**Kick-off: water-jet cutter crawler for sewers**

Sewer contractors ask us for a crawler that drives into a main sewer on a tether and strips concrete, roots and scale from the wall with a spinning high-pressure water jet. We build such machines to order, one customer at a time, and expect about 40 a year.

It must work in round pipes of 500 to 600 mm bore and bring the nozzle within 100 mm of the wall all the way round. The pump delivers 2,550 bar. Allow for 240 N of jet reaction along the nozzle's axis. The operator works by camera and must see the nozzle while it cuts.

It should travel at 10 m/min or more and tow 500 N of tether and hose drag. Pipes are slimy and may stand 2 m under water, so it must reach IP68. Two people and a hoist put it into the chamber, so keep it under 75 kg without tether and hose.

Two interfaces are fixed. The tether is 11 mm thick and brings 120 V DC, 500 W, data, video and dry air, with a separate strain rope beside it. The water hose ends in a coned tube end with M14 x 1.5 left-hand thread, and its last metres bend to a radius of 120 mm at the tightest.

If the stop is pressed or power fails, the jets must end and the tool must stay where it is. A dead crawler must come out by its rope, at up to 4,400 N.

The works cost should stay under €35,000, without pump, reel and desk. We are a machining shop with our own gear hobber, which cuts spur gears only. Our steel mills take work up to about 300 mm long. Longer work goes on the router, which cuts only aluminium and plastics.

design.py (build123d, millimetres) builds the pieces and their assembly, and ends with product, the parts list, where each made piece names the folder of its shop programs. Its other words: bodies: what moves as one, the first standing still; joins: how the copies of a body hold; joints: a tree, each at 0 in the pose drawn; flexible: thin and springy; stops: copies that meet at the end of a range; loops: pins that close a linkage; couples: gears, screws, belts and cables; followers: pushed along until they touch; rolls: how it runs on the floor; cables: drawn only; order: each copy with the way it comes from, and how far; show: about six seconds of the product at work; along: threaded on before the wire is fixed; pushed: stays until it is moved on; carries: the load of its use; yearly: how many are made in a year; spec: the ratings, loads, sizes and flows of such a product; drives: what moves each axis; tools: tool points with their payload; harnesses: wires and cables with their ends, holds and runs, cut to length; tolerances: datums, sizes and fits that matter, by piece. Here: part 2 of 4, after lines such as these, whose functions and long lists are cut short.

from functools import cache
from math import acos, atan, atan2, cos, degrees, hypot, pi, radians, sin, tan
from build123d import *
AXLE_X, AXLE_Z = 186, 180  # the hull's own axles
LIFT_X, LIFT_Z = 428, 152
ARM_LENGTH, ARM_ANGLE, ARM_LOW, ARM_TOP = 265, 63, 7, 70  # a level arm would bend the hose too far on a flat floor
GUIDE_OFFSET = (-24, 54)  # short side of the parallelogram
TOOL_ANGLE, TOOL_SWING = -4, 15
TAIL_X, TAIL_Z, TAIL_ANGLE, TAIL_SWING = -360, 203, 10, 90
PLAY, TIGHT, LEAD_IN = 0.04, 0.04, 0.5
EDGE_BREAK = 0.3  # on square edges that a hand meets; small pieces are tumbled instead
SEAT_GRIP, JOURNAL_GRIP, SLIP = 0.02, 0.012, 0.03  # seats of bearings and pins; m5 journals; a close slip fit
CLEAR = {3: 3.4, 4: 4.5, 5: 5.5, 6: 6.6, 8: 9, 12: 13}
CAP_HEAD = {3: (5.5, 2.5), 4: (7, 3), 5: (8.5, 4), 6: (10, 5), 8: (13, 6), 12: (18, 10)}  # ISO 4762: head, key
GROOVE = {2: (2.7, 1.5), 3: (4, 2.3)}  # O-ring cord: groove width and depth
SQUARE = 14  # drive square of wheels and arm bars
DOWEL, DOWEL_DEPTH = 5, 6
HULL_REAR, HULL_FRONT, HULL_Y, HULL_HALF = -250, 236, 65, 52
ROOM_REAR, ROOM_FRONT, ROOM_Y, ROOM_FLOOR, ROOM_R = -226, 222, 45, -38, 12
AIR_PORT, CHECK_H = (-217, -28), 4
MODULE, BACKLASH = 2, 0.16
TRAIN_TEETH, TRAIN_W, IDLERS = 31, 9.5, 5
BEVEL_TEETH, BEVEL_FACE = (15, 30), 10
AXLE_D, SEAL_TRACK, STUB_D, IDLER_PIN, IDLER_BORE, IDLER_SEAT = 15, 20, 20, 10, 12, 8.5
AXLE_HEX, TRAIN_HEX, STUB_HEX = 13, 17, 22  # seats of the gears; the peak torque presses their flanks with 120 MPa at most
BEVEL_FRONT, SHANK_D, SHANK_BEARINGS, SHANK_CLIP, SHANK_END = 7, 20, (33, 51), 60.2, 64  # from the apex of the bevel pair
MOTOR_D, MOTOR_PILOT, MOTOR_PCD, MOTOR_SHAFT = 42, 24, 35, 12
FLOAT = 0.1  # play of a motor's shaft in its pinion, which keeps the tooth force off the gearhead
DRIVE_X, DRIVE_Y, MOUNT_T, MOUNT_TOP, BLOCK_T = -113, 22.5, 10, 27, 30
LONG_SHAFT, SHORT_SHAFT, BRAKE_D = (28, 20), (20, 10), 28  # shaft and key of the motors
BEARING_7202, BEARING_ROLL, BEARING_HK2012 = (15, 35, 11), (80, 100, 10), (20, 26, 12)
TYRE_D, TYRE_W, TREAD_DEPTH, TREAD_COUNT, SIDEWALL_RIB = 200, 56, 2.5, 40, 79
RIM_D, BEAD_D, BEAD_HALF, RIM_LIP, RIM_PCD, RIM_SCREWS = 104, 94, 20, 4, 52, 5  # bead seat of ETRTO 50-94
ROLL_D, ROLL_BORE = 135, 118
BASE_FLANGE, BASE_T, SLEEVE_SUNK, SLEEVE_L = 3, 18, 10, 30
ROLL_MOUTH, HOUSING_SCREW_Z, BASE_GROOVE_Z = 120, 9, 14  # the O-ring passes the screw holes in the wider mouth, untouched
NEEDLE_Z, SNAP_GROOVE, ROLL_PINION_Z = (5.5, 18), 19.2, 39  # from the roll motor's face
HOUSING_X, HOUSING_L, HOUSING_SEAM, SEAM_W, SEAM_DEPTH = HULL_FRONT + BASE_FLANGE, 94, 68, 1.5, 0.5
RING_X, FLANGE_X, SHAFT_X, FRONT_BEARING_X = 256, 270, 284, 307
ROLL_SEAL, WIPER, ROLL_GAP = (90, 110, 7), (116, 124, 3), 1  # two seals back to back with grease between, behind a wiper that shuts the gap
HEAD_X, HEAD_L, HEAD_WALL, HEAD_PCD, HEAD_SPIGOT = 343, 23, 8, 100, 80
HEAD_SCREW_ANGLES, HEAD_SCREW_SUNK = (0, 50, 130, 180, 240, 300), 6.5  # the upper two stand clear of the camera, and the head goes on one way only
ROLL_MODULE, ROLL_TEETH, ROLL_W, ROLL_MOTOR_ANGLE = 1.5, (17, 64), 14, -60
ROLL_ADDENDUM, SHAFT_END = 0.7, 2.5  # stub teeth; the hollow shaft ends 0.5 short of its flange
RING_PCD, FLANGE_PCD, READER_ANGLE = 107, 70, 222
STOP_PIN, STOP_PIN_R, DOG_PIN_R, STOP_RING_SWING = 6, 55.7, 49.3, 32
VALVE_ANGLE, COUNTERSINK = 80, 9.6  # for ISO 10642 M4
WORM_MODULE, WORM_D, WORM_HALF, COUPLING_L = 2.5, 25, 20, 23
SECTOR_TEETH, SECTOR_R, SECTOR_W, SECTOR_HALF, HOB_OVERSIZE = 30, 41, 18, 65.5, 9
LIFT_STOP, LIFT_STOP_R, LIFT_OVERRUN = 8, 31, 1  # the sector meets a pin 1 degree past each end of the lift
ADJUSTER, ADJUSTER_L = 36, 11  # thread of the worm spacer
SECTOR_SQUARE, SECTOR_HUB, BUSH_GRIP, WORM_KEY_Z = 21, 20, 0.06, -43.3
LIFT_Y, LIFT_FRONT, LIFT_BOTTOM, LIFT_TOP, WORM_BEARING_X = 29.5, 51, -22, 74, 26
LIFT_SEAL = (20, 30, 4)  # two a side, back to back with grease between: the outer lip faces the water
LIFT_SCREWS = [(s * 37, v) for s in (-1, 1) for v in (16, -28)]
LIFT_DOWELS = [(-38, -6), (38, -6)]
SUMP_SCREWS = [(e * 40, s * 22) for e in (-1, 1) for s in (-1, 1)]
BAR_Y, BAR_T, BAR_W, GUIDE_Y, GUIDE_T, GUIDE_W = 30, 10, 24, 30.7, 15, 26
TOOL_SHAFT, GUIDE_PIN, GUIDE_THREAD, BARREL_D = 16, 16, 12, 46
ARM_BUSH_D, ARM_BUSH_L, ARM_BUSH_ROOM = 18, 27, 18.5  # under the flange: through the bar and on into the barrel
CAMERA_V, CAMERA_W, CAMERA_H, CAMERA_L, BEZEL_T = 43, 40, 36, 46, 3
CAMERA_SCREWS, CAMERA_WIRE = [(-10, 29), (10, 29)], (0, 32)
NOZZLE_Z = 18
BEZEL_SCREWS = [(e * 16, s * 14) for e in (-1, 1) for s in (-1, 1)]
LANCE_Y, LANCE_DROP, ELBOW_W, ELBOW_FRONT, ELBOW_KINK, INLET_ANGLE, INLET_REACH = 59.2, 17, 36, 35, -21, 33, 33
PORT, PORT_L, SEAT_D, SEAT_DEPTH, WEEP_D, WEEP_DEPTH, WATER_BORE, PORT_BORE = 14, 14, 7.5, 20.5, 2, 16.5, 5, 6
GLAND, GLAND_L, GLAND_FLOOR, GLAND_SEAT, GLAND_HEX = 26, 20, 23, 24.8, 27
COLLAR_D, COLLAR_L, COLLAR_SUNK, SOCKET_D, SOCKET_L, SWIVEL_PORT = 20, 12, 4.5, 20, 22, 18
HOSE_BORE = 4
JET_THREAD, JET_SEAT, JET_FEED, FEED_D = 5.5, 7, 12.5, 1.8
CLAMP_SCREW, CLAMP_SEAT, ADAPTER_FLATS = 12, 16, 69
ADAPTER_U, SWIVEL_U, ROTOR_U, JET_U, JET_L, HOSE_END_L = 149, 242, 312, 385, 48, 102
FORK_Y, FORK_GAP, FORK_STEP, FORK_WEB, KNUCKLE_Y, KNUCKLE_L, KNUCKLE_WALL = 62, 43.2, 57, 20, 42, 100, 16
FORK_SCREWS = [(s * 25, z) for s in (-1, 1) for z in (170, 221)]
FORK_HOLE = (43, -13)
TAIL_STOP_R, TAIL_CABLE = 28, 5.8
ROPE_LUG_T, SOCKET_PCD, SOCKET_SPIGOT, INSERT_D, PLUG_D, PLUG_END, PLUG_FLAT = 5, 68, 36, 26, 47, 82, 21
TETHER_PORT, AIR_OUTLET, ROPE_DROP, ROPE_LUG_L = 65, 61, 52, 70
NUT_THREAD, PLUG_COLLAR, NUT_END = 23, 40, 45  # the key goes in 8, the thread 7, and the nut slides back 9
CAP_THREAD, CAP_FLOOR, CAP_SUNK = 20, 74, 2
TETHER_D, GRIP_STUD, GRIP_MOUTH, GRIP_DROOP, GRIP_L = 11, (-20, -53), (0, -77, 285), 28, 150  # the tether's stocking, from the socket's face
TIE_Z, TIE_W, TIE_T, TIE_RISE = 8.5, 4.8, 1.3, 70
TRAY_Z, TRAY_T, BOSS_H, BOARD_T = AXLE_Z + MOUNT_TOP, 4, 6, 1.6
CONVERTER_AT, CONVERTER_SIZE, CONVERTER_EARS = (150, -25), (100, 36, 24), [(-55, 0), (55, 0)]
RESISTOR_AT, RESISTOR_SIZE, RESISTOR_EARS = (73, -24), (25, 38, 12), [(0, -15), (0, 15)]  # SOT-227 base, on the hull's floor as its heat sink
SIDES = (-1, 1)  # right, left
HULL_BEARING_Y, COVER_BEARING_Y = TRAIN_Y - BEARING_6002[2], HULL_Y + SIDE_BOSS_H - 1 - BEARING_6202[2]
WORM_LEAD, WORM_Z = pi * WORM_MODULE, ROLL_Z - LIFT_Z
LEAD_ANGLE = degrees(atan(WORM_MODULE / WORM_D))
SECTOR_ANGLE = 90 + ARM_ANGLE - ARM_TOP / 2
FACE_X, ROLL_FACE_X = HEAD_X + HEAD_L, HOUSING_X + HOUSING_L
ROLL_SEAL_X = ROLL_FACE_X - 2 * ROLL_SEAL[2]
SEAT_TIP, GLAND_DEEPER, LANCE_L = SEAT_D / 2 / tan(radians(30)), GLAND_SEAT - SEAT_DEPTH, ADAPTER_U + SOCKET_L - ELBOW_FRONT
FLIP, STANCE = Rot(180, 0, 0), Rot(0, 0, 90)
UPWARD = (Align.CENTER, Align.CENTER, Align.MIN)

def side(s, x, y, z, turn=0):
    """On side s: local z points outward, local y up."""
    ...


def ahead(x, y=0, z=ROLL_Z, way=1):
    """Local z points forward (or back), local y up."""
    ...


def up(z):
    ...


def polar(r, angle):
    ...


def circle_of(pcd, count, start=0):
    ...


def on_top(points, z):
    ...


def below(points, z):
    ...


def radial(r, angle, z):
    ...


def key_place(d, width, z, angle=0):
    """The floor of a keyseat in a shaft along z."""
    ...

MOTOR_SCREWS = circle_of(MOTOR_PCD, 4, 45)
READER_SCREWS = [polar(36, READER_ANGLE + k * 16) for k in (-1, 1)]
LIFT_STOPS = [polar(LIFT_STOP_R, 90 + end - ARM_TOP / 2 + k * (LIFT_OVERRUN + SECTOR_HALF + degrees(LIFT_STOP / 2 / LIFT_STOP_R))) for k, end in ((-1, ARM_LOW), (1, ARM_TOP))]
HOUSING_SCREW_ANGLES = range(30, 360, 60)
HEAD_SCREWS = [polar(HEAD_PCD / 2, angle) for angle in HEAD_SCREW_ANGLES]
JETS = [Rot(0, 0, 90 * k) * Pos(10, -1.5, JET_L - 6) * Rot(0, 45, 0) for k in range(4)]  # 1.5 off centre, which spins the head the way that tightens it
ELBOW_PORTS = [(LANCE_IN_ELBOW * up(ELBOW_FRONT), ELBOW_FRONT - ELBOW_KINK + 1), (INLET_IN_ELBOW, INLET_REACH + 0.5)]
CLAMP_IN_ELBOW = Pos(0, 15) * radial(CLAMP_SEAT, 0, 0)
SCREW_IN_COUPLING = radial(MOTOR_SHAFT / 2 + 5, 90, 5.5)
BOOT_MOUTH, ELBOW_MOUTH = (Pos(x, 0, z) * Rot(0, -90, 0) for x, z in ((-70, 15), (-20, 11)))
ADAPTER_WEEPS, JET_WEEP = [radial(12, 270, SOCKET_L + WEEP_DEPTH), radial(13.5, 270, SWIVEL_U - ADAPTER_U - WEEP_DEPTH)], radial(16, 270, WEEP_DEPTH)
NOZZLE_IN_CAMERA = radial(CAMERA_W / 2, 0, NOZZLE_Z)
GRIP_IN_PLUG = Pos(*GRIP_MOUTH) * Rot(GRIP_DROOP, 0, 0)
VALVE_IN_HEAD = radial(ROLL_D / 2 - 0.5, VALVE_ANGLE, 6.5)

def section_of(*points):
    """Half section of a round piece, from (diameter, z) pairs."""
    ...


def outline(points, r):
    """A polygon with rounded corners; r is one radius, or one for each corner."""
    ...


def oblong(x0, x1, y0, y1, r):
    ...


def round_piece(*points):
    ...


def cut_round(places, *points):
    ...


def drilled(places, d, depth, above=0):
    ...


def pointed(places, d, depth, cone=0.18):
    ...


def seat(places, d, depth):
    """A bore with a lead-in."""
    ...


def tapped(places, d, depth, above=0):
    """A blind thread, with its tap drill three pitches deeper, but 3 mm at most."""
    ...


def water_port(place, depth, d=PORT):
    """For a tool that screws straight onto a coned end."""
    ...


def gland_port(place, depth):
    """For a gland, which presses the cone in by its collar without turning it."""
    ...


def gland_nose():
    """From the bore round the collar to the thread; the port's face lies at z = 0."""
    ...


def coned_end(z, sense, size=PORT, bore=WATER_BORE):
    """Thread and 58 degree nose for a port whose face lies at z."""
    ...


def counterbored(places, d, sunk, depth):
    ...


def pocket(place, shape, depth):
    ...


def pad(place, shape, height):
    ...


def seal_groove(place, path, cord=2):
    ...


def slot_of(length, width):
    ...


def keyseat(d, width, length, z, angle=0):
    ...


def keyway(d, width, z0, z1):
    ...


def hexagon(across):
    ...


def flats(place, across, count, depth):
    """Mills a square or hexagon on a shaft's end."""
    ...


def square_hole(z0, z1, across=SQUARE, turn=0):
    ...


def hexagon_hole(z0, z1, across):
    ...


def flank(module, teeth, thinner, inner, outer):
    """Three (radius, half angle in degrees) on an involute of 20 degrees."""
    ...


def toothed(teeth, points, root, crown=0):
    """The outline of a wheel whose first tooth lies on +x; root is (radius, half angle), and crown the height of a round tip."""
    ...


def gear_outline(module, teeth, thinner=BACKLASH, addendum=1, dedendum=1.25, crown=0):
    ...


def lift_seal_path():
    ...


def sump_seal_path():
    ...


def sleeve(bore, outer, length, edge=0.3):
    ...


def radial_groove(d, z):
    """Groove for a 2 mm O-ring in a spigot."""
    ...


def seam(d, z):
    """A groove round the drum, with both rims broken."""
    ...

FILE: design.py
def make_roll_housing():
    rear, front, lip = SHAFT_X - HOUSING_X, FRONT_BEARING_X - HOUSING_X, ROLL_SEAL_X - HOUSING_X
    outer, width, mouth = BEARING_ROLL[1] - SEAT_GRIP, BEARING_ROLL[2], ROLL_SEAL[1]
    with BuildPart() as housing:
        revolve(section_of((ROLL_MOUTH + 1, 0), (ROLL_D - 2 * EDGE_BREAK, 0), (ROLL_D, EDGE_BREAK), *seam(ROLL_D, HOUSING_SEAM),
                           (ROLL_D, HOUSING_L - 1.5), (ROLL_D - 3, HOUSING_L), (mouth + 1, HOUSING_L), (mouth, HOUSING_L - 1),
                           (mouth, lip), (outer + 1, lip), (outer, lip - 0.5), (outer, front), (95, front), (95, rear + width), (outer, rear + width), (outer, rear + 0.5), (outer + 1, rear),
                           (ROLL_BORE, rear), (ROLL_BORE, 10.8), (ROLL_MOUTH, 8.6), (ROLL_MOUTH, 0.5)), Axis.Z)
        cut_round([radial(ROLL_D / 2, a, HOUSING_SCREW_Z - BASE_FLANGE) for a in HOUSING_SCREW_ANGLES],
                  (0, 1), (COUNTERSINK + 2, 1), (CLEAR[4], (CLEAR[4] - COUNTERSINK) / 2), (CLEAR[4], -10), (0, -10))
        cut_round([up(HOUSING_L)], (WIPER[0], 0), (WIPER[1], 0), (WIPER[1], -WIPER[2]), (WIPER[0], -WIPER[2]))
        pointed(below([(0, STOP_PIN_R)], rear), STOP_PIN - SEAT_GRIP, 10)
    return housing.part


def make_hollow_shaft():
    bore, shoulder, face = BEARING_ROLL[0] - SEAT_GRIP, FRONT_BEARING_X + BEARING_ROLL[2] - SHAFT_X, HEAD_X - SHAFT_X
    track, flange = ROLL_SEAL[0], ROLL_FACE_X + ROLL_GAP - SHAFT_X
    with BuildPart() as shaft:
        revolve(section_of((60, -SHAFT_END), (bore - 1, -SHAFT_END), (bore, 0.5 - SHAFT_END), (bore, shoulder), (85, shoulder), (85, shoulder + 1), (track - 1.5, shoulder + 1), (track, shoulder + 2.5),
                           (track, flange), (ROLL_D - 2, flange), (ROLL_D, flange + 1), (ROLL_D, face - 1), (ROLL_D - 2, face), (HEAD_SPIGOT + 1, face), (HEAD_SPIGOT, face - 1),
                           (HEAD_SPIGOT, face - 7.5), (70, face - 7.5), (60, face - 18)), Axis.Z)
        drilled(on_top(HEAD_SCREWS, face), 6, face - flange)  # M6
        tapped(below(circle_of(FLANGE_PCD, 6), -SHAFT_END), 5, 10)
        pointed(below(circle_of(FLANGE_PCD, 2, 90), -SHAFT_END), DOWEL - SEAT_GRIP, DOWEL_DEPTH + 1)
    return shaft.part


def make_bearing_spacer():
    """As long as the housing's shoulder, so the flange clamps the inner rings and not the balls; its rib centres it until the shaft is in"""
    bore, length = BEARING_ROLL[0] + 0.3, FRONT_BEARING_X - SHAFT_X - BEARING_ROLL[2]
    return round_piece((bore, 0), (86, 0), (86, 2), (94.4, 2), (94.4, length - 2), (86, length - 2), (86, length), (bore, length))


def make_gear_flange():
    """Clamps the roll bearings and carries the ring gear"""
    with BuildPart() as flange:
        revolve(section_of((58, 2), (90.4, 2), (90.4, 0), (116, 0), (116, 7), (86, 7), (86, 14), (81, 14), (80 + 2 * PLAY, 13.5), (80 + 2 * PLAY, 11), (58, 11)), Axis.Z)
        counterbored(below(circle_of(FLANGE_PCD, 6), 2), 5, 5.4, 9)
        drilled(on_top(circle_of(FLANGE_PCD, 2, 90), 11), DOWEL + SLIP, 9)
        counterbored(on_top(circle_of(RING_PCD, 8, 22.5), 7), 3, 3.5, 7)
        drilled(on_top(circle_of(RING_PCD, 2), 7), 4 - SEAT_GRIP, 7)
        drilled([Pos(0, DOG_PIN_R, 7)], STOP_PIN - SEAT_GRIP, 7)
    return flange.part


def make_ring_gear():
    """Stub teeth with round roots, which an end mill cuts"""
    with BuildPart() as gear:
        Cylinder(58, ROLL_W, align=UPWARD)
        pocket(up(ROLL_W), gear_outline(ROLL_MODULE, ROLL_TEETH[1], -BACKLASH, ROLL_ADDENDUM + 0.15, ROLL_ADDENDUM, 0.5), ROLL_W)
        tapped(on_top(circle_of(RING_PCD, 8, 22.5), ROLL_W), 3, 6)
        pointed(on_top(circle_of(RING_PCD, 2), ROLL_W), 4 + SLIP, 7)
    return gear.part


def make_stop_ring():
    """The head's dog takes it along by its tab until its notch meets the housing's pin"""
    notch = STOP_RING_SWING + degrees(STOP_PIN / 2 / STOP_PIN_R)
    with BuildPart() as ring:
        with BuildSketch():
            Circle(ROLL_BORE / 2 - 0.2)
            Circle(DOG_PIN_R + STOP_PIN / 2 + 0.5, mode=Mode.SUBTRACT)
            with Locations((0, -DOG_PIN_R - 0.5)):
                Rectangle(8, 8)
            Polygon((0, 0), polar(80, 90 - notch), polar(80, 90 + notch), align=None, mode=Mode.SUBTRACT)
        extrude(amount=6)
    return ring.part


def make_roll_head():
    floor = HEAD_L - HEAD_WALL
    with BuildPart() as head:
        revolve(section_of((70, -7), (HEAD_SPIGOT - 1.2, -7), (HEAD_SPIGOT - PLAY, -6.4), *radial_groove(HEAD_SPIGOT, -5), (HEAD_SPIGOT - PLAY, 0), (ROLL_D - 2, 0), (ROLL_D, 1),
                           (ROLL_D, 12), (116, HEAD_L), (MOTOR_PILOT, HEAD_L), (MOTOR_PILOT, floor), (70, floor)), Axis.Z)
        counterbored(on_top(HEAD_SCREWS, HEAD_L), 6, HEAD_SCREW_SUNK, HEAD_L)
        counterbored(on_top(MOTOR_SCREWS, HEAD_L), 4, 4.4, HEAD_WALL)
        tapped(on_top(LIFT_SCREWS, HEAD_L), 6, 12)
        seat(on_top(LIFT_DOWELS, HEAD_L), DOWEL - SEAT_GRIP, DOWEL_DEPTH + 1)
        drilled(on_top(CAMERA_SCREWS, HEAD_L), CLEAR[4], HEAD_WALL)
        drilled(on_top([CAMERA_WIRE], HEAD_L), 5.5, HEAD_WALL)
        cut_round([VALVE_IN_HEAD], (0, 1), (9.5, 1), (9.5, 0), (6, 0), (6, -8), (5, -8), (5, -34), (0, -34))  # M6 port into the hull's air
    return head.part


def make_camera_housing():
    inside = lambda points: [(u, v - CAMERA_V) for u, v in points]
    with BuildPart() as housing:
        pad(up(0), oblong(-CAMERA_W / 2, CAMERA_W / 2, -CAMERA_H / 2, CAMERA_H / 2, 4), CAMERA_L)
        drilled([up(CAMERA_L)], 32.2, 4.5)  # window on its O-ring
        drilled([up(CAMERA_L)], 28, CAMERA_L - 12)
        drilled(below(inside([CAMERA_WIRE]), 0), 5.5, 12)
        drilled(below(inside([CAMERA_WIRE]), 0), 10.4, 1.5)  # O-ring 6 x 2
        tapped(below(inside(CAMERA_SCREWS), 0), 4, 9.5)
        tapped(on_top(BEZEL_SCREWS, CAMERA_L), 3, 6)
        drilled([NOZZLE_IN_CAMERA], 5, 7)  # M5 for the window nozzle
    return housing.part


def make_camera_bezel():
    with BuildPart() as bezel:
        pad(up(0), oblong(-CAMERA_W / 2, CAMERA_W / 2, -CAMERA_H / 2, CAMERA_H / 2, 4), BEZEL_T)
        drilled([up(BEZEL_T)], 27, BEZEL_T)
        drilled(on_top(BEZEL_SCREWS, BEZEL_T), CLEAR[3], BEZEL_T)
    return bezel.part


# ---- Lift gearbox
def make_lift_housing(mouth=ADJUSTER):
    """Origin on the lift axis."""
    rear = FACE_X - LIFT_X
    back = ahead(rear, 0, WORM_Z, -1)
    with BuildPart() as housing:
        pad(side(-1, 0, -LIFT_Y, 0), oblong(rear, LIFT_FRONT, LIFT_BOTTOM, LIFT_TOP, (0, 0, 12, 0)), 2 * LIFT_Y)
        pad(ahead(rear, 0, 0), oblong(-45, 45, 12, LIFT_TOP, 0), 15)
        drilled([back], BEARING_7202[1], WORM_BEARING_X + BEARING_7202[2] - rear)
        drilled([back], mouth, ADJUSTER_L + 4)  # M36 x 1
        drilled([back], 26, WORM_BEARING_X + BEARING_7202[2] + 1 - rear)
        seal_groove(back, lift_seal_path())
        drilled([back * Pos(u, v) for u, v in LIFT_SCREWS], CLEAR[6], 15)
        seat([back * Pos(u, v) for u, v in LIFT_DOWELS], DOWEL + SLIP, DOWEL_DEPTH + 1)
        bottom = up(LIFT_BOTTOM) * FLIP
        pocket(bottom, oblong(-44, 44, -10.5, 10.5, 8.5), 52)  # room of the sector
        pocket(bottom, oblong(-31, 31, -10.5, 10.5, 8.5), 60)
        seal_groove(bottom, sump_seal_path())
        tapped(below(SUMP_SCREWS, LIFT_BOTTOM), 4, 8.5)
        drilled([side(-1, 0, LIFT_Y, 0)], 28, 2 * LIFT_Y)
        seat([side(s, 0, LIFT_Y, 0) for s in SIDES], LIFT_SEAL[1], 2 * LIFT_SEAL[2])
        drilled([side(-1, GUIDE_OFFSET[0], LIFT_Y, GUIDE_OFFSET[1])], GUIDE_THREAD, 16)  # M12 x 1.25
        pointed([side(1, x, LIFT_Y, z) for x, z in LIFT_STOPS], LIFT_STOP - SEAT_GRIP, 51)
    return housing.part


def make_lift_cover():
    with BuildPart() as cover:
        pad(up(0), oblong(-LIFT_FRONT, LIFT_FRONT, -LIFT_Y + 0.5, LIFT_Y - 0.5, 4), 3)
        drilled(on_top(SUMP_SCREWS, 3), CLEAR[4], 3)
    return cover.part


def make_worm():
    """One start, right hand. Bought with its wheel as a matched set, as the hobber cuts no throat"""
    tip, root, end = WORM_D + 2 * WORM_MODULE, WORM_D - 2.4 * WORM_MODULE, WORM_BEARING_X + BEARING_7202[2]
    gap = lambda d: WORM_LEAD / 4 + BACKLASH / 2 + (d - WORM_D) / 2 * tan(radians(20))
    space = section_of((root, -gap(root)), (tip + 1, -gap(tip + 1)), (tip + 1, gap(tip + 1)), (root, gap(root)))
    turn = Solid.sweep(space.face(), Wire([Edge.make_helix(WORM_LEAD, WORM_LEAD, WORM_D / 2)]), is_frenet=True)
    neck, journal = root - 0.4, BEARING_7202[0] + JOURNAL_GRIP
    with BuildPart() as worm:
        revolve(section_of((0, -49), (MOTOR_SHAFT - 1, -49), (MOTOR_SHAFT - PLAY, -48.5), (MOTOR_SHAFT - PLAY, -end - 1), (14, -end - 1), (journal, -end - 0.5),
                           (journal, -WORM_BEARING_X), (neck, -WORM_BEARING_X), (neck, -WORM_HALF), (tip, -WORM_HALF), (tip, WORM_HALF), (neck, WORM_HALF),
                           (neck, WORM_BEARING_X), (journal, WORM_BEARING_X), (journal, end - 0.5), (14, end), (0, end)), Axis.Z)
        for k in range(-3, 3):
            add(up(k * WORM_LEAD) * turn, mode=Mode.SUBTRACT)
        keyseat(MOTOR_SHAFT, 4, 10, WORM_KEY_Z)
    return worm.part


def sector_outline():
    reach = SECTOR_R + 5
    with BuildSketch() as fan:
        with BuildLine():
            ThreePointArc(polar(reach, -SECTOR_HALF), (reach, 0), polar(reach, SECTOR_HALF))
            Polyline(polar(reach, SECTOR_HALF), polar(25, SECTOR_HALF), polar(SECTOR_HUB, 115))
            ThreePointArc(polar(SECTOR_HUB, 115), (-SECTOR_HUB, 0), polar(SECTOR_HUB, -115))
            Polyline(polar(SECTOR_HUB, -115), polar(25, -SECTOR_HALF), polar(reach, -SECTOR_HALF))
        make_face()
        for k in (-1, 1):
            fillet(fan.vertices().sort_by_distance((*polar(25, k * SECTOR_HALF), 0))[0], 4.5)
    return fan.sketch


def make_worm_sector():
    """Throated: each gap wraps round the worm, so the flanks touch along lines. 325 MPa under the jet, 470 at the drive's peak"""
    step, face, root = 360 / SECTOR_TEETH, SECTOR_W / 2, WORM_MODULE * (SECTOR_TEETH / 2 - 1.2)
    wall = [polar(r, step / 2 - a) for r, a in flank(WORM_MODULE, SECTOR_TEETH, 1.5 * BACKLASH, root, SECTOR_R - 0.5)]
    with BuildPart() as gap:
        with BuildSketch():
            with BuildLine():
                ThreePointArc(*wall)
                Polyline((root, 0), (root, wall[0][1] - 0.1), wall[0])
                Polyline(wall[2], (SECTOR_R + 1, wall[2][1]), (SECTOR_R + 1, 0))
                mirror(about=Plane.XZ)
            make_face()
        revolve(axis=Axis((WORM_Z + HOB_OVERSIZE, 0, 0), (0, 1, 0)))
    with BuildPart() as sector:
        revolve(section_of((0, -face), (2 * SECTOR_R - 3, -face), (2 * SECTOR_R, 1.5 - face), (2 * SECTOR_R, face - 1.5), (2 * SECTOR_R - 3, face), (0, face)), Axis.Z)
        Torus(WORM_Z, WORM_D / 2 - WORM_MODULE, mode=Mode.SUBTRACT)
        extrude(sector_outline(), SECTOR_W, both=True, mode=Mode.INTERSECT)
        with Locations(*[Rot(0, 0, (k + 0.5) * step) * Rot(-LEAD_ANGLE, 0, 0) for k in range(-6, 6)]):
            add(gap.part, mode=Mode.SUBTRACT)
        square_hole(-face, face, SECTOR_SQUARE, ARM_ANGLE - SECTOR_ANGLE)
    return sector.part


def make_worm_coupling():
    with BuildPart() as coupling:
        add(sleeve(MOTOR_SHAFT, 25, COUPLING_L, LEAD_IN))
        keyway(MOTOR_SHAFT, 4, 0, COUPLING_L)
        drilled([SCREW_IN_COUPLING], 4, 6, above=2)  # M4
    return coupling.part


def make_worm_spacer():
    """Screwed in until the worm's bearings have no play, and kept there by thread lock"""
    length, nose = LIFT_X - WORM_BEARING_X - BEARING_7202[2] - FACE_X - 1.5, BEARING_7202[1] - 0.5
    with BuildPart() as spacer:
        revolve(section_of((29, 0), (nose, 0), (ADJUSTER, 0.75), (ADJUSTER, ADJUSTER_L), (nose, ADJUSTER_L + 0.75), (nose, length), (29, length)), Axis.Z)
        pocket(FLIP, oblong(-20, 20, -2.2, 2.2, 0), 2)  # for a face spanner
    return spacer.part


def make_lift_bush():
    return sleeve(STUB_D + BUSH_GRIP, 28 + BUSH_GRIP, 12, LEAD_IN)  # the bore closes to size as it is pressed in


def make_lift_shaft():
    d, end = STUB_D - PLAY, BAR_Y + BAR_T - 0.5
    with BuildPart() as shaft:
        half = [(27, SECTOR_W / 2), (d, SECTOR_W / 2), (d, BAR_Y - 0.7), (STUB_D - 1, BAR_Y), (STUB_D - 1, end - 1), (STUB_D - 3, end), (0, end)]
        revolve(section_of(*[(across, -z) for across, z in half[::-1]], *half), Axis.Z)
        flats(Rot(0, 0, ARM_ANGLE - SECTOR_ANGLE) * up(SECTOR_W / 2), SECTOR_SQUARE - 2 * PLAY, 4, SECTOR_W)
        for place in (up(end), up(-end) * FLIP):
            flats(Rot(0, 0, ARM_ANGLE - SECTOR_ANGLE) * place, SQUARE - 2 * PLAY, 4, end - BAR_Y)
            tapped([place], 8, 20)
    return shaft.part


# ---- Arm and tool
def link_outline(width, root, tip):
    with BuildSketch() as link:
        Rectangle(ARM_LENGTH, width, align=(Align.MIN, Align.CENTER))
        Circle(root)
        with Locations((ARM_LENGTH, 0)):
            Circle(tip)
        fillet(link.vertices().filter_by(lambda v: abs(abs(v.Y) - width / 2) < 0.01), 30)
    return link.sketch


def make_arm_bar():
    with BuildPart() as bar:
        pad(up(0), link_outline(BAR_W, 19, 17), BAR_T)
        square_hole(0, BAR_T)
        drilled([Pos(ARM_LENGTH, 0, BAR_T)], ARM_BUSH_D, BAR_T)
        pocket(Pos(ARM_LENGTH / 2, 0, BAR_T), slot_of(190, 9), 1.5)
    return bar.part


def make_arm_bush():
    """Long, so that the bars' torsion holds the tool shaft square against the offset jet. Its bore is sized last, reamed 16 H7 after pressing, and greased"""
    foot, nose = ARM_BUSH_D + TIGHT, ARM_BUSH_D - 0.1
    with BuildPart() as bush:
        revolve(section_of((TOOL_SHAFT, -ARM_BUSH_L), (nose - 2 * EDGE_BREAK, -ARM_BUSH_L), (nose, EDGE_BREAK - ARM_BUSH_L), (nose, -BAR_T - LEAD_IN), (foot, -BAR_T), (foot, 0),
                           (24, 0), (24, 1), (TOOL_SHAFT + 2 * EDGE_BREAK, 1), (TOOL_SHAFT, 1 - EDGE_BREAK)), Axis.Z)
    return bush.part


def make_guide_bar():
    with BuildPart() as bar:
        pad(up(0), link_outline(GUIDE_W, 15, 15), GUIDE_T)
        drilled(on_top([(0, 0), (ARM_LENGTH, 0)], GUIDE_T), GUIDE_PIN + 2, GUIDE_T)  # flanged bushes 16 x 18
        pocket(Pos(ARM_LENGTH / 2, 0, GUIDE_T), slot_of(210, 12), 1.5)
    return bar.part


def make_guide_pin():
    d, core, neck = GUIDE_PIN - 2 * PLAY, GUIDE_THREAD - 1.7, GUIDE_Y + GUIDE_T + 0.3 - LIFT_Y
    with BuildPart() as pin:
        revolve(section_of((0, -11), (core, -11), (GUIDE_THREAD, -10.2), (GUIDE_THREAD, -2), (core, -2), (core, 0), (d, 0), (d, neck), (24, neck), (24, neck + 4), (0, neck + 4)), Axis.Z)
        flats(up(neck + 4), 21, 6, 4)
    return pin.part


def make_tool_carrier():
    reach, way = hypot(*GUIDE_OFFSET), degrees(atan2(GUIDE_OFFSET[1], GUIDE_OFFSET[0]))
    with BuildPart() as carrier:
        with BuildSketch(Plane.XY.offset(LIFT_Y)) as lever:
            Circle(BARREL_D / 2)
            with Locations(polar(reach / 2, way)):
                SlotCenterToCenter(reach, 26, rotation=way)
            fillet(lever.vertices().filter_by(lambda v: abs(hypot(v.X, v.Y) - BARREL_D / 2) < 0.01 and v.Y > 1), 9)
        extrude(amount=-12)
        Cylinder(BARREL_D / 2, 2 * LIFT_Y)
        drilled([up(LIFT_Y)], TOOL_SHAFT, 2 * LIFT_Y)
        seat([up(LIFT_Y), up(-LIFT_Y) * FLIP], ARM_BUSH_ROOM, ARM_BUSH_L - BAR_T)  # room for the arm bushes, packed with grease
        drilled(on_top([GUIDE_OFFSET], LIFT_Y), GUIDE_THREAD, 12)  # M12 x 1.25
        drilled([radial(BARREL_D / 2, 0, 0)], 6 - SEAT_GRIP, BARREL_D)  # cross pin
    return carrier.part


def make_tool_shaft():
    d, head, groove = TOOL_SHAFT - SLIP, LANCE_Y - ELBOW_W / 2, -LANCE_Y - ELBOW_W / 2
    with BuildPart() as shaft:  # groove for DIN 471 16 x 1
        revolve(section_of((0, groove - 3.5), (d - 1, groove - 3.5), (d, groove - 3), (d, groove - 1.1), (15.2, groove - 1.1), (15.2, groove), (d, groove), (d, head), (24, head),
                           (24, head + 2), (22, head + 3), (0, head + 3)), Axis.Z)
        drilled([radial(8, 0, 0)], 6, TOOL_SHAFT)
        keyseat(TOOL_SHAFT, 5, 25, -LANCE_Y, 180)
    return shaft.part


def make_water_elbow(clamp_bore=TOOL_SHAFT):
    """Origin on the tool axis. Its slit top clamps the tool shaft: of the screw's 41 kN, 11 take up the play, and the rest holds 120 N m."""
    half = ELBOW_W / 2
    mouth = Vector(ELBOW_KINK, -LANCE_DROP) + Vector(polar(INLET_REACH, 180 + INLET_ANGLE))
    lips = [tuple(mouth + Vector(polar(k * 17, 90 + INLET_ANGLE)))[:2] for k in (1, -1)]
    with BuildPart() as elbow:
        pad(up(-half), outline([(ELBOW_FRONT, -34), (ELBOW_FRONT, 26), (-27, 26), (-54, 6), *lips, (-16, -34)], (2, 1, 12, 12, 1, 1, 10)), ELBOW_W)
        drilled([up(half)], clamp_bore, ELBOW_W)
        pocket(up(half), oblong(-2.1, 2.1, 0, 32, 0), ELBOW_W)
        with BuildSketch(Plane.XY.offset(-half)):  # a wide keyway, whose flanks end the pitch
            Polygon((0, 0), polar(10.3, 180 - TOOL_ANGLE - TOOL_SWING), polar(10.3, 180 - TOOL_ANGLE + TOOL_SWING), align=None)
            offset(amount=2.55)
        extrude(amount=ELBOW_W, mode=Mode.SUBTRACT)
        counterbored([CLAMP_IN_ELBOW * up(ELBOW_FRONT - CLAMP_SEAT)], CLAMP_SCREW, ELBOW_FRONT - CLAMP_SEAT, ELBOW_FRONT)
        tapped([CLAMP_IN_ELBOW * up(-CLAMP_SEAT - 2)], CLAMP_SCREW, 19)
        for port, depth in ELBOW_PORTS:
            gland_port(port, depth)
            drilled([Pos((port * up(1.5 - GLAND_FLOOR)).position) * up(-half) * FLIP], WEEP_D, half / 2)
    return elbow.part


def make_lance_sleeve():
    """The lance's gland, drawn out to a spigot in the adapter: it takes the tool's bending off the tube, 280 MPa at the roll drive's peak"""
    spigot, shoulder, end = SOCKET_D - 0.1, LANCE_L - SOCKET_L - 1.5, LANCE_L - 1.5
    with BuildPart() as tube:
        revolve(section_of(*gland_nose(), (GLAND - 2.2, 1), (GLAND - 2.2, 4), (30, 4), (30, 14), (22, 14), (22, shoulder - 1), (spigot, shoulder), (spigot, end - 0.5),
                           (spigot - 1, end), (PORT + 0.5, end)), Axis.Z)
        flats(up(14), GLAND_HEX, 6, 10)
    return tube.part


def make_swivel_adapter():
    length = SWIVEL_U - ADAPTER_U
    with BuildPart() as adapter:
        revolve(section_of((0, 0), (23, 0), (24, 0.5), (24, 46), (27, 60), (27, length - 1), (25, length), (0, length)), Axis.Z)
        drilled([FLIP], SOCKET_D, SOCKET_L)
        water_port(up(SOCKET_L) * FLIP, length / 2 + 1 - SOCKET_L)  # left hand
        water_port(up(length), length / 2 + 1, SWIVEL_PORT)
        drilled(ADAPTER_WEEPS, WEEP_D, 7)
        for angle in (0, 180):  # spanner flats
            pocket(radial(14, angle, ADAPTER_FLATS), oblong(-7, 7, -15, 15, 0), 2)
    return adapter.part


def make_jet_head():
    with BuildPart() as head:
        revolve(section_of((0, 0), (28, 0), (32, 2), (32, JET_L - 12), (8, JET_L), (0, JET_L)), Axis.Z)
        water_port(FLIP, 36)
        drilled([JET_WEEP], WEEP_D, 11)
        cut_round(JETS, (0, 1), (5, 1), (5, -JET_THREAD), (4.2, -JET_THREAD), (4.2, -JET_SEAT), (0, -JET_SEAT - 0.3 * 4.2))  # M5 and seat for the jets
        pointed(JETS, FEED_D, JET_FEED, cone=0.3)
        for angle in (0, 180):  # spanner flats
            pocket(radial(16, angle, 16), oblong(-7, 7, -15, 15, 0), 2.5)
    return head.part

# ---- Tail: origin on the hinge
def make_tail_fork():
    front = HULL_REAR - TAIL_X
    shape = [(front, -45), (front, 55), (14, 55), (-58, 26), (-80, 0), (-104, -4), (-106, -25), (14, -28), (50, -45)]
    scoop = [(14, -50), (14, 60), (-120, 60), (-120, -8), (-34, -5), (-18, -22), (-18, -50)]
    face = ahead(front, 0, 0)
    with BuildPart() as fork:
        pad(side(-1, 0, -FORK_Y, 0), outline(shape, (0, 0, 6, 16, 16, 8, 8, 16, 8)), 2 * FORK_Y)
        for s in SIDES:
            pocket(face, outline([(s * FORK_Y, 43), (s * FORK_Y, 55), (s * (FORK_Y - 12), 55)], 0), 200)
        pocket(up(60), oblong(-130, front - 36, -FORK_GAP, FORK_GAP, 10.5), 120)
        pocket(up(34), oblong(-130, front - FORK_WEB, -FORK_GAP, FORK_GAP, 10.5), 120)  # room for the gland
        for y in (FORK_Y, -FORK_STEP):
            pocket(side(-1, 0, y, 0), outline(scoop, (0, 0, 0, 0, 12, 12, 0)), FORK_Y - FORK_STEP)
        cheek = FORK_STEP - FORK_GAP
        seat([side(s, 0, FORK_STEP, 0) for s in SIDES], TOOL_SHAFT, cheek)
        stop = polar(TAIL_STOP_R, 180 - TAIL_ANGLE)
        drilled([side(s, stop[0], FORK_STEP, stop[1]) for s in SIDES], 6 - SEAT_GRIP, cheek)
        drilled([side(s, -56, FORK_STEP, 11) for s in SIDES], 13, cheek)  # shackle holes
        pointed([side(s, FORK_HOLE[0], FORK_Y, FORK_HOLE[1]) for s in SIDES], 5, 8)
        drilled([face], 16, FORK_WEB)  # M16 x 1.5 for the gland
        drilled([face], 26.6, GROOVE[2][1])  # O-ring 22 x 2
        drilled([ahead(front, y, z - TAIL_Z) for y, z in FORK_SCREWS], CLEAR[8], FORK_WEB)
    return fork.part


def make_tail_knuckle():
    back = ahead(-KNUCKLE_L, 0, 0, -1)
    with BuildPart() as knuckle:
        pad(side(-1, 0, -KNUCKLE_Y, 0), outline([(-KNUCKLE_L, -44), (46, -44), (46, 48), (-KNUCKLE_L, 64)], (7, 42, 44, 22)), 2 * KNUCKLE_Y)
        chamfer(knuckle.edges().group_by(Axis.Y)[0] + knuckle.edges().group_by(Axis.Y)[-1], 6)
        pocket(up(34), oblong(KNUCKLE_WALL - KNUCKLE_L, 70, -30, 30, 12), 90)  # way for the wires
        pocket(up(64), oblong(-30, 70, -6, 6, 5.5), 30)  # takes the cable when the tail stands up
        seat([side(s, 0, KNUCKLE_Y, 0) for s in SIDES], 18, 12)  # flanged bushes 16 x 18
        with BuildSketch(Plane.XZ.offset(KNUCKLE_Y), Plane.XZ.offset(5 - KNUCKLE_Y)):  # grooves of the stop pins
            SlotArc(Edge.make_circle(TAIL_STOP_R, start_angle=180.2, end_angle=179.8 + TAIL_SWING), 6.2)
        extrude(amount=5, dir=(0, 1, 0), mode=Mode.SUBTRACT)
        seat([back], SOCKET_SPIGOT, 8.5)
        drilled([back], 16, KNUCKLE_WALL)  # M16 x 1.5 for the gland
        tapped([back * Pos(u, v) for u, v in circle_of(SOCKET_PCD, 6, 30)], 4, 9)
    return knuckle.part


def make_tail_pin():
    d, head = TOOL_SHAFT - PLAY, TOOL_SHAFT + TIGHT
    with BuildPart() as pin:
        revolve(section_of((0, -25), (d - 1.5, -25), (d, -24), (d, -13.5), (head, -13), (head, -0.5), (head - 1, 0), (0, 0)), Axis.Z)
        tapped([up(0)], 6, 10)  # for a puller
    return pin.part


def make_rope_lug():
    with BuildPart() as lug:
        with BuildSketch() as flat:
            Circle(40)
            with Locations((0, -ROPE_LUG_L / 2)):
                SlotCenterToCenter(ROPE_LUG_L, 30, rotation=90)
            fillet(flat.vertices().filter_by(lambda v: -40 < v.Y < -30), 15)
            with Locations((GRIP_STUD[0], GRIP_STUD[1] / 2)):  # ear for the tether's stocking
                SlotCenterToCenter(-GRIP_STUD[1], 20, rotation=90)
            fillet(flat.vertices().filter_by(lambda v: abs(v.X - GRIP_STUD[0]) < 11 and -65 < v.Y < -20 and abs(v.Y - GRIP_STUD[1]) > 1), 4)
        extrude(amount=ROPE_LUG_T)
        drilled([up(ROPE_LUG_T)], SOCKET_SPIGOT + 0.5, ROPE_LUG_T)
        drilled([Pos(0, -ROPE_DROP, ROPE_LUG_T)], 11, ROPE_LUG_T)
        drilled(on_top([GRIP_STUD], ROPE_LUG_T), CLEAR[6], ROPE_LUG_T)
        drilled(on_top(circle_of(SOCKET_PCD, 6, 30), ROPE_LUG_T), CLEAR[4], ROPE_LUG_T)
    return lug.part


def make_tether_socket():
    d = SOCKET_SPIGOT
    with BuildPart() as socket:  # M56 x 2 for the ring nut
        revolve(section_of((22, -8), (d - 1.2, -8), (d - PLAY, -7.4), *radial_groove(d, -5.5), (d - PLAY, ROPE_LUG_T), (80, ROPE_LUG_T), (80, 12), (78, 13), (53, 13), (53, 17),
                           (56, 17), (56, 28.6), (53.2, 30), (d + 1, 30), (d, 29), (d, 21.5), (INSERT_D, 21.5), (INSERT_D, 8), (22, 8)), Axis.Z)
        counterbored(on_top(circle_of(SOCKET_PCD, 6, 30), 13), 4, 4.4, 8)
        pointed([Pos(0, 22.5, 30)], 4 - SEAT_GRIP, 9)  # key pin
    return socket.part


def make_tether_plug():
    """The tether's crimped contacts go into the insert through the open end; its air tube ends in the room behind, which passes the dry air on."""
    d, face = SOCKET_SPIGOT, PLUG_END - CAP_SUNK
    with BuildPart() as plug:
        revolve(section_of((INSERT_D, 22), (d - 1.2, 22), (d - PLAY, 22.6), *radial_groove(d, 24.5), (d - PLAY, 30), (52.5, 30), (52.5, PLUG_COLLAR), (PLUG_D, PLUG_COLLAR),
                           (PLUG_D, PLUG_END - 4), (PLUG_D - 8, PLUG_END), (25, PLUG_END), (25, face), (CAP_THREAD, face), (CAP_THREAD, CAP_FLOOR), (INSERT_D - 1, CAP_FLOOR),
                           (INSERT_D - 1, 36), (INSERT_D, 36)), Axis.Z)
        pointed([Pos(0, 22.5, 30) * FLIP], 4.2, 8.5)
        cut_round([radial(PLUG_FLAT, -90, TETHER_PORT)], (0, 4), (23, 4), (23, 0), (16, 0), (16, -12), (0, -12))  # M16 x 1.5
        cut_round([radial(PLUG_FLAT, 90, AIR_OUTLET)], (0, 4), (15, 4), (15, 0), (6, 0), (6, -10), (0, -10))  # M6
    return plug.part


def make_ring_nut():
    with BuildPart() as nut:
        revolve(section_of((56.5, 16), (70, 16), (72, 17), (72, NUT_END - 5), (62, NUT_END), (PLUG_D + 0.5, NUT_END), (PLUG_D + 0.5, PLUG_COLLAR), (56.5, PLUG_COLLAR), (56.5, 31),
                           (56, 31), (56, NUT_THREAD), (56.5, NUT_THREAD)), Axis.Z)
        pointed([radial(36, a, 24) for a in (45, 225)], 6, 4, cone=0.3)  # for a hook spanner
    return nut.part


# ---- Bought parts
@cache
def make_cap_screw(d, length):
    head, key = CAP_HEAD[d]
    with BuildPart() as screw:
        revolve(section_of((0, -length), (0.8 * d, -length), (d, 0.1 * d - length), (d, 0), (head, 0), (head, 0.9 * d), (0.9 * head, d), (0, d)), Axis.Z)
        pocket(up(d), hexagon(key), 0.55 * d)
    return screw.part


def make_button_screw():
    with BuildPart() as screw:  # ISO 7380 M6 x 16
        revolve(section_of((0, -16), (4.8, -16), (6, -15.4), (6, 0), (10.5, 0), (10.5, 0.5), (9.5, 1.3), (7.4, 2.5), (5, 3.3), (0, 3.3)), Axis.Z)
        pocket(up(3.3), hexagon(4), 2)
    return screw.part


def make_countersunk_screw():
    with BuildPart() as screw:  # ISO 10642 M4 x 16
        revolve(section_of((0, -16), (3.2, -16), (4, -15.6), (4, -2.48), (8.96, 0), (0, 0)), Axis.Z)
        pocket(up(0), hexagon(2.5), 1.5)
    return screw.part


def make_set_screw():
    with BuildPart() as screw:  # ISO 4026 M4 x 5
        revolve(section_of((0, -5), (3.1, -5), (4, -4.52), (4, 0), (0, 0)), Axis.Z)
        pocket(up(0), hexagon(2), 1.95)
    return screw.part


def hexagon_part(across, z0, z1, *points):
    with BuildPart() as part:
        revolve(section_of(*points), Axis.Z)
        pad(up(z0), hexagon(across), z1 - z0)
        if points[0][0]:
            drilled([up(z1)], points[0][0], z1 - z0)
    return part.part


def make_hexagon_bolt():
    return hexagon_part(13, 0, 5.3, (0, -20), (6.8, -20), (8, -19.4), (8, 0), (0, 0))  # ISO 4017 M8 x 20


def make_grease_plug():
    with BuildPart() as plug:
        revolve(section_of((0, -5.5), (10, -5.5), (10, 0), (19, 0), (19, 3), (16, 5), (0, 5)), Axis.Z)
        pocket(up(5), hexagon(6), 4.5)
    return plug.part


def make_dowel(d, length):
    return round_piece((0, 0), (0.8 * d, 0), (d, 0.1 * d), (d, length - 0.1 * d), (0.8 * d, length), (0, length))


def make_pull_dowel(d, length, puller):
    with BuildPart() as dowel:  # ISO 8735, with a thread for a puller
        add(make_dowel(d, length))
        tapped([up(length)], puller, d)
    return dowel.part


def ring(bore, outer, width):
    return round_piece((bore, 0), (outer, 0), (outer, width), (bore, width))


def make_inner_ring(bore, outer, width):
    return ring(bore, bore + 0.32 * (outer - bore), width)


def make_outer_ring(bore, outer, width):
    return sleeve(bore + 0.32 * (outer - bore) + 0.5, outer, width)


def make_shaft_seal(d, outer, w):
    """The air side lies on z = 0; sealing lip and dust lip touch the shaft."""
    wall, skin = outer - 0.28 * (outer - d), outer + 0.2  # press allowance of DIN 3760
    return round_piece((outer - 1, 0), (skin, 0.1 * w), (skin, 0.9 * w), (outer - 1, w), (wall, w), (wall, 0.28 * w), (d + 0.6 * w, 0.28 * w), (d + 0.7 * w, 0.9 * w),
                       (d + 0.4 * w, 0.95 * w), (d, 0.72 * w), (d + 0.4 * w, 0.25 * w), (d, 0.1 * w), (d, 0.04 * w), (d + 0.45 * w, 0))


def make_roll_wiper():
    """Sits in a groove under z = 0. Its lip leans outward, so that water presses it onto the flange"""
    bore, outer, depth = WIPER
    return round_piece((bore, -depth), (outer + 0.6, -depth), (outer + 0.6, -0.6), (outer - 3, -0.6), (outer + 3, ROLL_GAP - 0.4), (outer + 2, ROLL_GAP + 0.2), (bore, -0.4))


def make_flanged_bush(bore, length):
    """Of acetal, which hardly swells under water. The bore closes to E10 as it is pressed in."""
    free = bore + TIGHT + SLIP
    return round_piece((free, 1 - length), (bore + 1.2, 1 - length), (bore + 2 + TIGHT, 1.8 - length), (bore + 2 + TIGHT, 0), (bore + 8, 0), (bore + 8, 1), (free, 1))


@cache
def make_key(width, length):
    with BuildPart() as key:
        pad(up(0), slot_of(length, width), width)
    return key.part


@cache
def make_circlip(groove, thickness=1):
    r = groove / 2
    with BuildPart() as clip:  # DIN 471
        with BuildSketch():
            with Locations((0, 0.4)):
                Circle(r + 1.75 * thickness)
            with Locations((0, -r - 0.85)):
                Rectangle(10, 5)
            Circle(r + 3.2, mode=Mode.INTERSECT)
            Circle(r, mode=Mode.SUBTRACT)
            Rectangle(3.3, groove, align=(Align.CENTER, Align.MAX), mode=Mode.SUBTRACT)
            with Locations((-3.3, -r - 0.9), (3.3, -r - 0.9)):
                Circle(0.85, mode=Mode.SUBTRACT)
        extrude(amount=thickness)
    return clip.part


def make_snap_ring():
    with BuildPart() as snap:  # SW 20
        add(ring(SNAP_GROOVE, SNAP_GROOVE + 3.5, 1.2))
        pocket(up(1.2), oblong(-15, 0, -1, 1, 0), 1.2)
    return snap.part


@cache
def make_o_ring(bore, cord=2):
    with BuildPart() as seal:
        Torus((bore + cord) / 2, cord / 2)
    return seal.part


def make_cord_seal(path, cord=2):
    """An O-ring as it lies in its groove under the face z = 0."""
    wire = up(cord / 2 - GROOVE[cord][1]) * path.face().outer_wire()
    with BuildPart() as seal:
        with BuildSketch(Plane(wire @ 0, z_dir=wire % 0)):
            Circle(cord / 2)
        sweep(path=wire)
    return seal.part


def make_gear_motor(gearhead, motor, end, brake=0):
    pilot = MOTOR_PILOT - PLAY
    with BuildPart() as case:
        revolve(section_of((0, -end), (36, -end), (36, -motor), (40, -motor), (40, -gearhead), (MOTOR_D, -gearhead), (MOTOR_D, 0), (pilot, 0), (pilot, 1.6), (pilot - 0.8, 2),
                           (MOTOR_SHAFT + 0.2, 2), (MOTOR_SHAFT + 0.2, -12), (0, -12)), Axis.Z)
        if brake:
            add(round_piece((0, -brake), (BRAKE_D, -brake), (BRAKE_D, -end), (0, -end)))
        drilled(on_top(MOTOR_SCREWS, 0), 4, 8)
    return case.part


def make_motor_shaft(length, key):
    with BuildPart() as shaft:
        revolve(section_of((0, -12), (MOTOR_SHAFT, -12), (MOTOR_SHAFT, length - 0.5), (MOTOR_SHAFT - 1, length), (0, length)), Axis.Z)
        pad(key_place(MOTOR_SHAFT, 4, length - 1 - key / 2), slot_of(key, 4), 4)  # it comes with its key
    return shaft.part


def bevel_gear(teeth, mate, front, hub):
    """The apex is the origin; the gear lies along +z."""
    cone, height = atan2(teeth, mate), MODULE * mate / 2
    pitch = MODULE * teeth / 2 / cos(cone)
    small = 1 - BEVEL_FACE * cos(cone) / height
    back = lambda r: (r * cos(cone), height - (r - pitch) * sin(cone))
    seen = lambda r, a: (back(r)[0] * height / back(r)[1], a / cos(cone))
    points = flank(MODULE, teeth / cos(cone), 0.2, pitch - 1.25 * MODULE, pitch + MODULE)
    face = toothed(teeth, [seen(*p) for p in points], seen(pitch - 1.25 * MODULE, points[0][1])).face()
    (r1, z1), (r0, z0) = back(pitch + 1.2 * MODULE), back(pitch - 2 * MODULE)
    with BuildPart() as gear:
        add(Solid.make_loft([up(f * height) * face.outer_wire().scale(f, about=(0, 0, 0)) for f in (0.45, 1.6)], ruled=True))
        revolve(section_of((0, front), (2 * r0 * small, front), (2 * r0 * small, z0 * small + 0.1), (2 * r1 * small, z1 * small), (2 * r1, z1), (2 * r0, z0), *hub, (0, hub[-1][1])),
                Axis.Z, mode=Mode.INTERSECT)
    return gear.part


def make_bevel_pinion():
    """Cut on its own shank, whose keyed bore takes the motor's shaft well behind the teeth."""
    shoulder, journal, floor = SHANK_BEARINGS[0], SHANK_D + JOURNAL_GRIP, DRIVE_X + AXLE_X - LONG_SHAFT[0] - 2
    teeth = bevel_gear(*BEVEL_TEETH, 22, [(23, 32), (23, shoulder)])
    with BuildPart() as pinion:
        add(teeth)
        revolve(section_of((0, shoulder), (journal, shoulder), (journal, SHANK_CLIP), (19, SHANK_CLIP), (19, SHANK_CLIP + 1.3), (SHANK_D - 0.1, SHANK_CLIP + 1.3),
                           (SHANK_D - 0.1, SHANK_END - 0.5), (SHANK_D - 1, SHANK_END), (0, SHANK_END)), Axis.Z)
        seat([up(SHANK_END)], MOTOR_SHAFT + FLOAT, SHANK_END - floor)
        keyway(MOTOR_SHAFT, 4, floor, SHANK_END)
    return pinion.part


def make_bevel_wheel():
    hub = HULL_BEARING_Y - DRIVE_Y
    teeth = bevel_gear(*BEVEL_TEETH[::-1], BEVEL_FRONT, [(48, hub - 2), (19, hub - 2), (19, hub)])
    with BuildPart() as wheel:
        add(teeth)
        hexagon_hole(0, hub, AXLE_HEX)
    return wheel.part


def make_tyre():
    crown, half, carcass, bead = TYRE_D / 2 - TREAD_DEPTH, TYRE_W / 2, 32, BEAD_D / 2 - 1
    tread = lambda angle, out=0: (crown - carcass + (carcass + out) * cos(radians(angle)), (carcass + out) * sin(radians(angle)))
    with BuildPart() as lug:
        with BuildSketch(Plane.YZ):
            Polygon((-6, 0), (0, -5), (6, 0), (0, 5), align=None)
        extrude(amount=-TREAD_DEPTH - 1.5)
    with BuildPart() as tyre:
        with BuildSketch(Plane.XZ):
            with BuildLine():
                ThreePointArc(tread(-55), tread(0), tread(55))
                for k in (-1, 1):
                    ThreePointArc(tread(55 * k), (73, k * half), (58, k * 25))
                    Polyline((58, k * 25), (57, k * 26), (55, k * 25.5), (RIM_D / 2 + 0.5, k * 22), (RIM_D / 2 + 0.5, k * (BEAD_HALF + 0.3)), (bead, k * (BEAD_HALF + 0.3)), (bead, 0))
            make_face()
            with Locations(*[(SIDEWALL_RIB, k * (half - 1.2)) for k in (-1, 1)]):
                Circle(1.6)
        revolve(axis=Axis.Z)
        rows = [(12 * row, *tread(12 * row, TREAD_DEPTH - 0.3 * abs(row))) for row in range(-4, 5)]
        with Locations(*[Rot(0, 0, 360 * (k + angle / 24) / TREAD_COUNT) * Pos(r, 0, z) * Rot(0, -angle, 0) for angle, r, z in rows for k in range(TREAD_COUNT)]):
            add(lug.part, clean=False)
    return tyre.part


def make_eye_bolt():
    with BuildPart() as bolt:
        revolve(section_of((0, -13), (6.8, -13), (8, -12.4), (8, 0), (16, 0), (16, 3), (6, 6), (0, 6)), Axis.Z)
        with Locations(Location((0, 0, 18), (90, 0, 0))):
            Torus(13, 3)
    return bolt.part


def make_tray_post():
    height = TRAY_Z - AXLE_Z - ROOM_FLOOR
    with BuildPart() as post:
        add(hexagon_part(7, 0, height, (0, -7), (4, -7), (4, 0), (0, 0)))
        drilled([up(height)], 4, 9)
    return post.part


def make_converter():
    with BuildPart() as converter:
        Box(*CONVERTER_SIZE, align=UPWARD)
        Box(CONVERTER_SIZE[0] + 20, CONVERTER_SIZE[1], 3, align=UPWARD)
        drilled(on_top(CONVERTER_EARS, 3), CLEAR[4], 3)
    return converter.part


def make_braking_resistor():
    width, length, height = RESISTOR_SIZE
    with BuildPart() as resistor:
        Box(width, length - 17, height, align=UPWARD)
        Box(width, length, 3, align=UPWARD)
        drilled(on_top(RESISTOR_EARS, 3), CLEAR[4], 3)
    return resistor.part


def make_encoder_reader():
    with BuildPart() as reader:
        pad(Rot(0, 0, READER_ANGLE), oblong(24, 40, -14, 14, 2), 2.5)
        pad(Rot(0, 0, READER_ANGLE), oblong(23, 45, -6, 6, 2), FLANGE_X - HULL_FRONT - BASE_T - 0.5)
        drilled(on_top(READER_SCREWS, 2.5), CLEAR[3], 2.5)
    return reader.part


def make_camera_module():
    with BuildPart() as camera:
        revolve(section_of((0, 0), (27.9, 0), (27.9, 12), (14, 12), (14, 18), (9, 18), (9, 17), (0, 17)), Axis.Z)
        with Locations(*on_top(circle_of(21, 8), 12)):
            Cylinder(2, 3, align=UPWARD)  # lamps
    return camera.part


def make_fill_valve():
    with BuildPart() as valve:
        add(hexagon_part(8, 1.5, 6, (0, -6), (6, -6), (6, 0), (9, 0), (9, 1.5), (7, 1.5), (7, 9), (0, 9)))
        with Locations(Pos(4, 0, 7) * Rot(0, -55, 0)):
            add(round_piece((0, 0), (9, 0), (9, 12), (13, 12), (13, 25), (10, 27), (0, 27)))
    return valve.part


def make_window_nozzle():
    """A banjo with a spout: the hull's air blows the window clear when the desk raises it from 0.3 to 0.5 bar"""
    with BuildPart() as nozzle:
        with BuildLine(Plane.XZ):
            run = Line((-2, 3.5), (NOZZLE_Z - CAMERA_L - BEZEL_T - 1, 3.5))
            bend = JernArc(run @ 1, run % 1, 4, 110)
            Line(bend @ 1, bend @ 1 + 6 * (bend % 1))
        with BuildSketch(Plane((-2, 0, 3.5), z_dir=(1, 0, 0))):
            Circle(1.5)
            Circle(1, mode=Mode.SUBTRACT)
        sweep()
        Cylinder(4.5, 7, align=UPWARD)
        drilled([up(7)], 5.1, 7)
        drilled([radial(5, 180, 3.5)], 2, 5)
    return nozzle.part


def make_nozzle_valve():
    """The banjo's hollow screw. Its valve keeps water out, and is the hull's relief valve too"""
    return hexagon_part(8, 7, 11, (0, -5), (5, -5), (5, 7), (0, 7))


def make_check_valve():
    """Shuts the hull if the air line is cut or pulled off"""
    with BuildPart() as valve:
        add(hexagon_part(14, 0, CHECK_H, (0, -16), (8.5, -16), (8.5, -7), (10, -7), (10, 0), (0, 0)))
        tapped([up(CHECK_H)], 6, 6.5)
    return valve.part


def make_cable_gland():
    return hexagon_part(18, 0, 5, (TAIL_CABLE, -6), (16, -6), (16, 0), (15, 0), (15, 8), (19, 8), (19, 17), (13, 21), (TAIL_CABLE, 21))


def make_boot_nipple():
    """Turns in the boot, which stands still while the nipple is screwed in."""
    return hexagon_part(19, 0, 5, (12, -8), (16, -8), (16, 0), (15, 0), (15, 9), (12, 9))


def make_tether_boot():
    """Angled gland: its boot points along local -x."""
    with BuildPart() as boot:
        revolve(section_of((0, 5), (20, 5), (20, 23), (16, 26), (0, 26)), Axis.Z)
        with Locations(BOOT_MOUTH * up(-70)):
            add(round_piece((0, 0), (18, 0), (18, 22), (13, 70), (0, 70)))
        drilled([FLIP], 15, 9)
        drilled([FLIP], 12, 22)
        drilled([BOOT_MOUTH], TETHER_D, 70)
    return boot.part


def make_tether_stocking():
    """A wire mesh that is laced round the tether. Its lanyard and stud take all pull to the rope lug, so the tether lies slack from here to the boot."""
    start, end = Vector(*GRIP_STUD, 32), (GRIP_IN_PLUG * Pos(-TETHER_D / 2 - 1.8, 0, 4)).position
    with BuildPart() as stocking:
        with Locations(GRIP_IN_PLUG):
            add(round_piece((TETHER_D, 0), (TETHER_D + 8, 0), (TETHER_D + 8, 8), (TETHER_D + 2, 16), (TETHER_D + 2, GRIP_L), (TETHER_D, GRIP_L)))
        with Locations(GRIP_STUD):  # swaged stud M6
            add(hexagon_part(10, ROPE_LUG_T, ROPE_LUG_T + 5, (0, -9), (6, -9), (6, ROPE_LUG_T), (6.4, ROPE_LUG_T), (6.4, 36), (0, 36)))
        with BuildSketch(Plane(start, z_dir=end - start)):
            Circle(1.5)
        extrude(amount=(end - start).length)
    return stocking.part


def make_stocking_nut():
    return hexagon_part(10, 0, 5.2, (6, 0), (9, 0), (9, 5.2), (6, 5.2))  # ISO 4032 M6


def make_potting_cap():
    with BuildPart() as cap:
        revolve(section_of((0, -6), (CAP_THREAD, -6), (CAP_THREAD, 0), (24, 0), (24, CAP_SUNK), (0, CAP_SUNK)), Axis.Z)
        pocket(up(CAP_SUNK), hexagon(10), 5)
    return cap.part


def make_cable_tie():
    """Round the socket's flange and the air line, with its tail left on."""
    flange, hose = 40, 3.2
    lean = degrees(acos((flange - hose) / TIE_RISE))
    top = TIE_RISE + hose + TIE_T
    with BuildPart() as tie:
        with BuildSketch():
            for more, mode in ((TIE_T, Mode.ADD), (0, Mode.SUBTRACT)):
                (x0, y0), (x1, y1) = polar(flange + more, 90 - lean), polar(hose + more, 90 - lean)
                with BuildLine():
                    ThreePointArc((-x0, y0), (0, -flange - more), (x0, y0))
                    ThreePointArc((-x1, TIE_RISE + y1), (0, TIE_RISE + hose + more), (x1, TIE_RISE + y1))
                    for k in (-1, 1):
                        Line((k * x0, y0), (k * x1, TIE_RISE + y1))
                make_face(mode=mode)
            SlotArc(Edge.make_three_point_arc((0, top + 2), (36, top + 46), (90, top + 56)), TIE_T)
        extrude(amount=TIE_W / 2, both=True)
        with Locations((0, top + 2)):
            Box(7, 6, 8)
    return tie.part


def make_air_fitting():
    return hexagon_part(11, 3, 9, (3, -5), (6, -5), (6, 0), (10, 0), (10, 15), (8, 15), (8, 17), (3, 17))


def make_air_elbow():
    with BuildPart() as elbow:
        add(hexagon_part(10, 0, 4, (0, -5), (6, -5), (6, 0), (9, 0), (9, 14), (0, 14)))
        with Locations(ELBOW_MOUTH * up(-26)):
            add(round_piece((0, 0), (9, 0), (12, 2), (12, 23), (9, 23), (9, 26), (0, 26)))
        drilled([up(-5) * FLIP], 3, 16)
        drilled([ELBOW_MOUTH], 4, 22)
    return elbow.part


def make_lance():
    return round_piece(*coned_end(-GLAND_DEEPER, -1)[::-1], *coned_end(LANCE_L, 1))


def make_hose_end():
    return round_piece(*coned_end(-GLAND_DEEPER, -1, bore=HOSE_BORE)[::-1], (PORT, 26), (17, 28), (17, HOSE_END_L - 4), (15, HOSE_END_L), (HOSE_BORE, HOSE_END_L))


def make_hose_gland():
    return hexagon_part(GLAND_HEX, 1, 12, *gland_nose(), (PORT + 0.5, 1))


def make_swivel_body():
    length = ROTOR_U - SWIVEL_U
    return round_piece(*coned_end(0, -1, SWIVEL_PORT)[::-1], (SWIVEL_PORT, 1), (30, 1), (38, 5), (38, length - 6), (30, length), (16.1, length), (16.1, 20), (WATER_BORE, 20))


def make_swivel_rotor():
    length = JET_U - ROTOR_U
    return hexagon_part(36, 30, 50, (WATER_BORE, -50), (16, -50), (16, 1), (24, 1), (24, 16), (34, 22), (34, 56), (24, 64), (24, length - 1), (PORT, length - 1), *coned_end(length, 1))


def make_jet_insert():
    tip = -JET_SEAT - 0.3 * (4.2 - 2.6)
    with BuildPart() as jet:
        revolve(section_of((0.4, 2), (5, 2), (5, -5), (4, -5), (4, 0.1 - JET_SEAT), (2.6, tip), (1.8, tip), (1.8, -2), (0.4, -2)), Axis.Z)
        pocket(up(2), hexagon(2.5), 2.5)
    return jet.part


# ---- Places
def meshing(turn, teeth, other, toward):
    """The turn at which a gear fits into one that lies at that turn."""
    return toward + 180 + 180 / other - (turn - toward) * teeth / other


def train_turn(s, k):
    return meshing(train_turn(s, k - 1), TRAIN_TEETH, TRAIN_TEETH, 90 + 90 * s) if k else 0
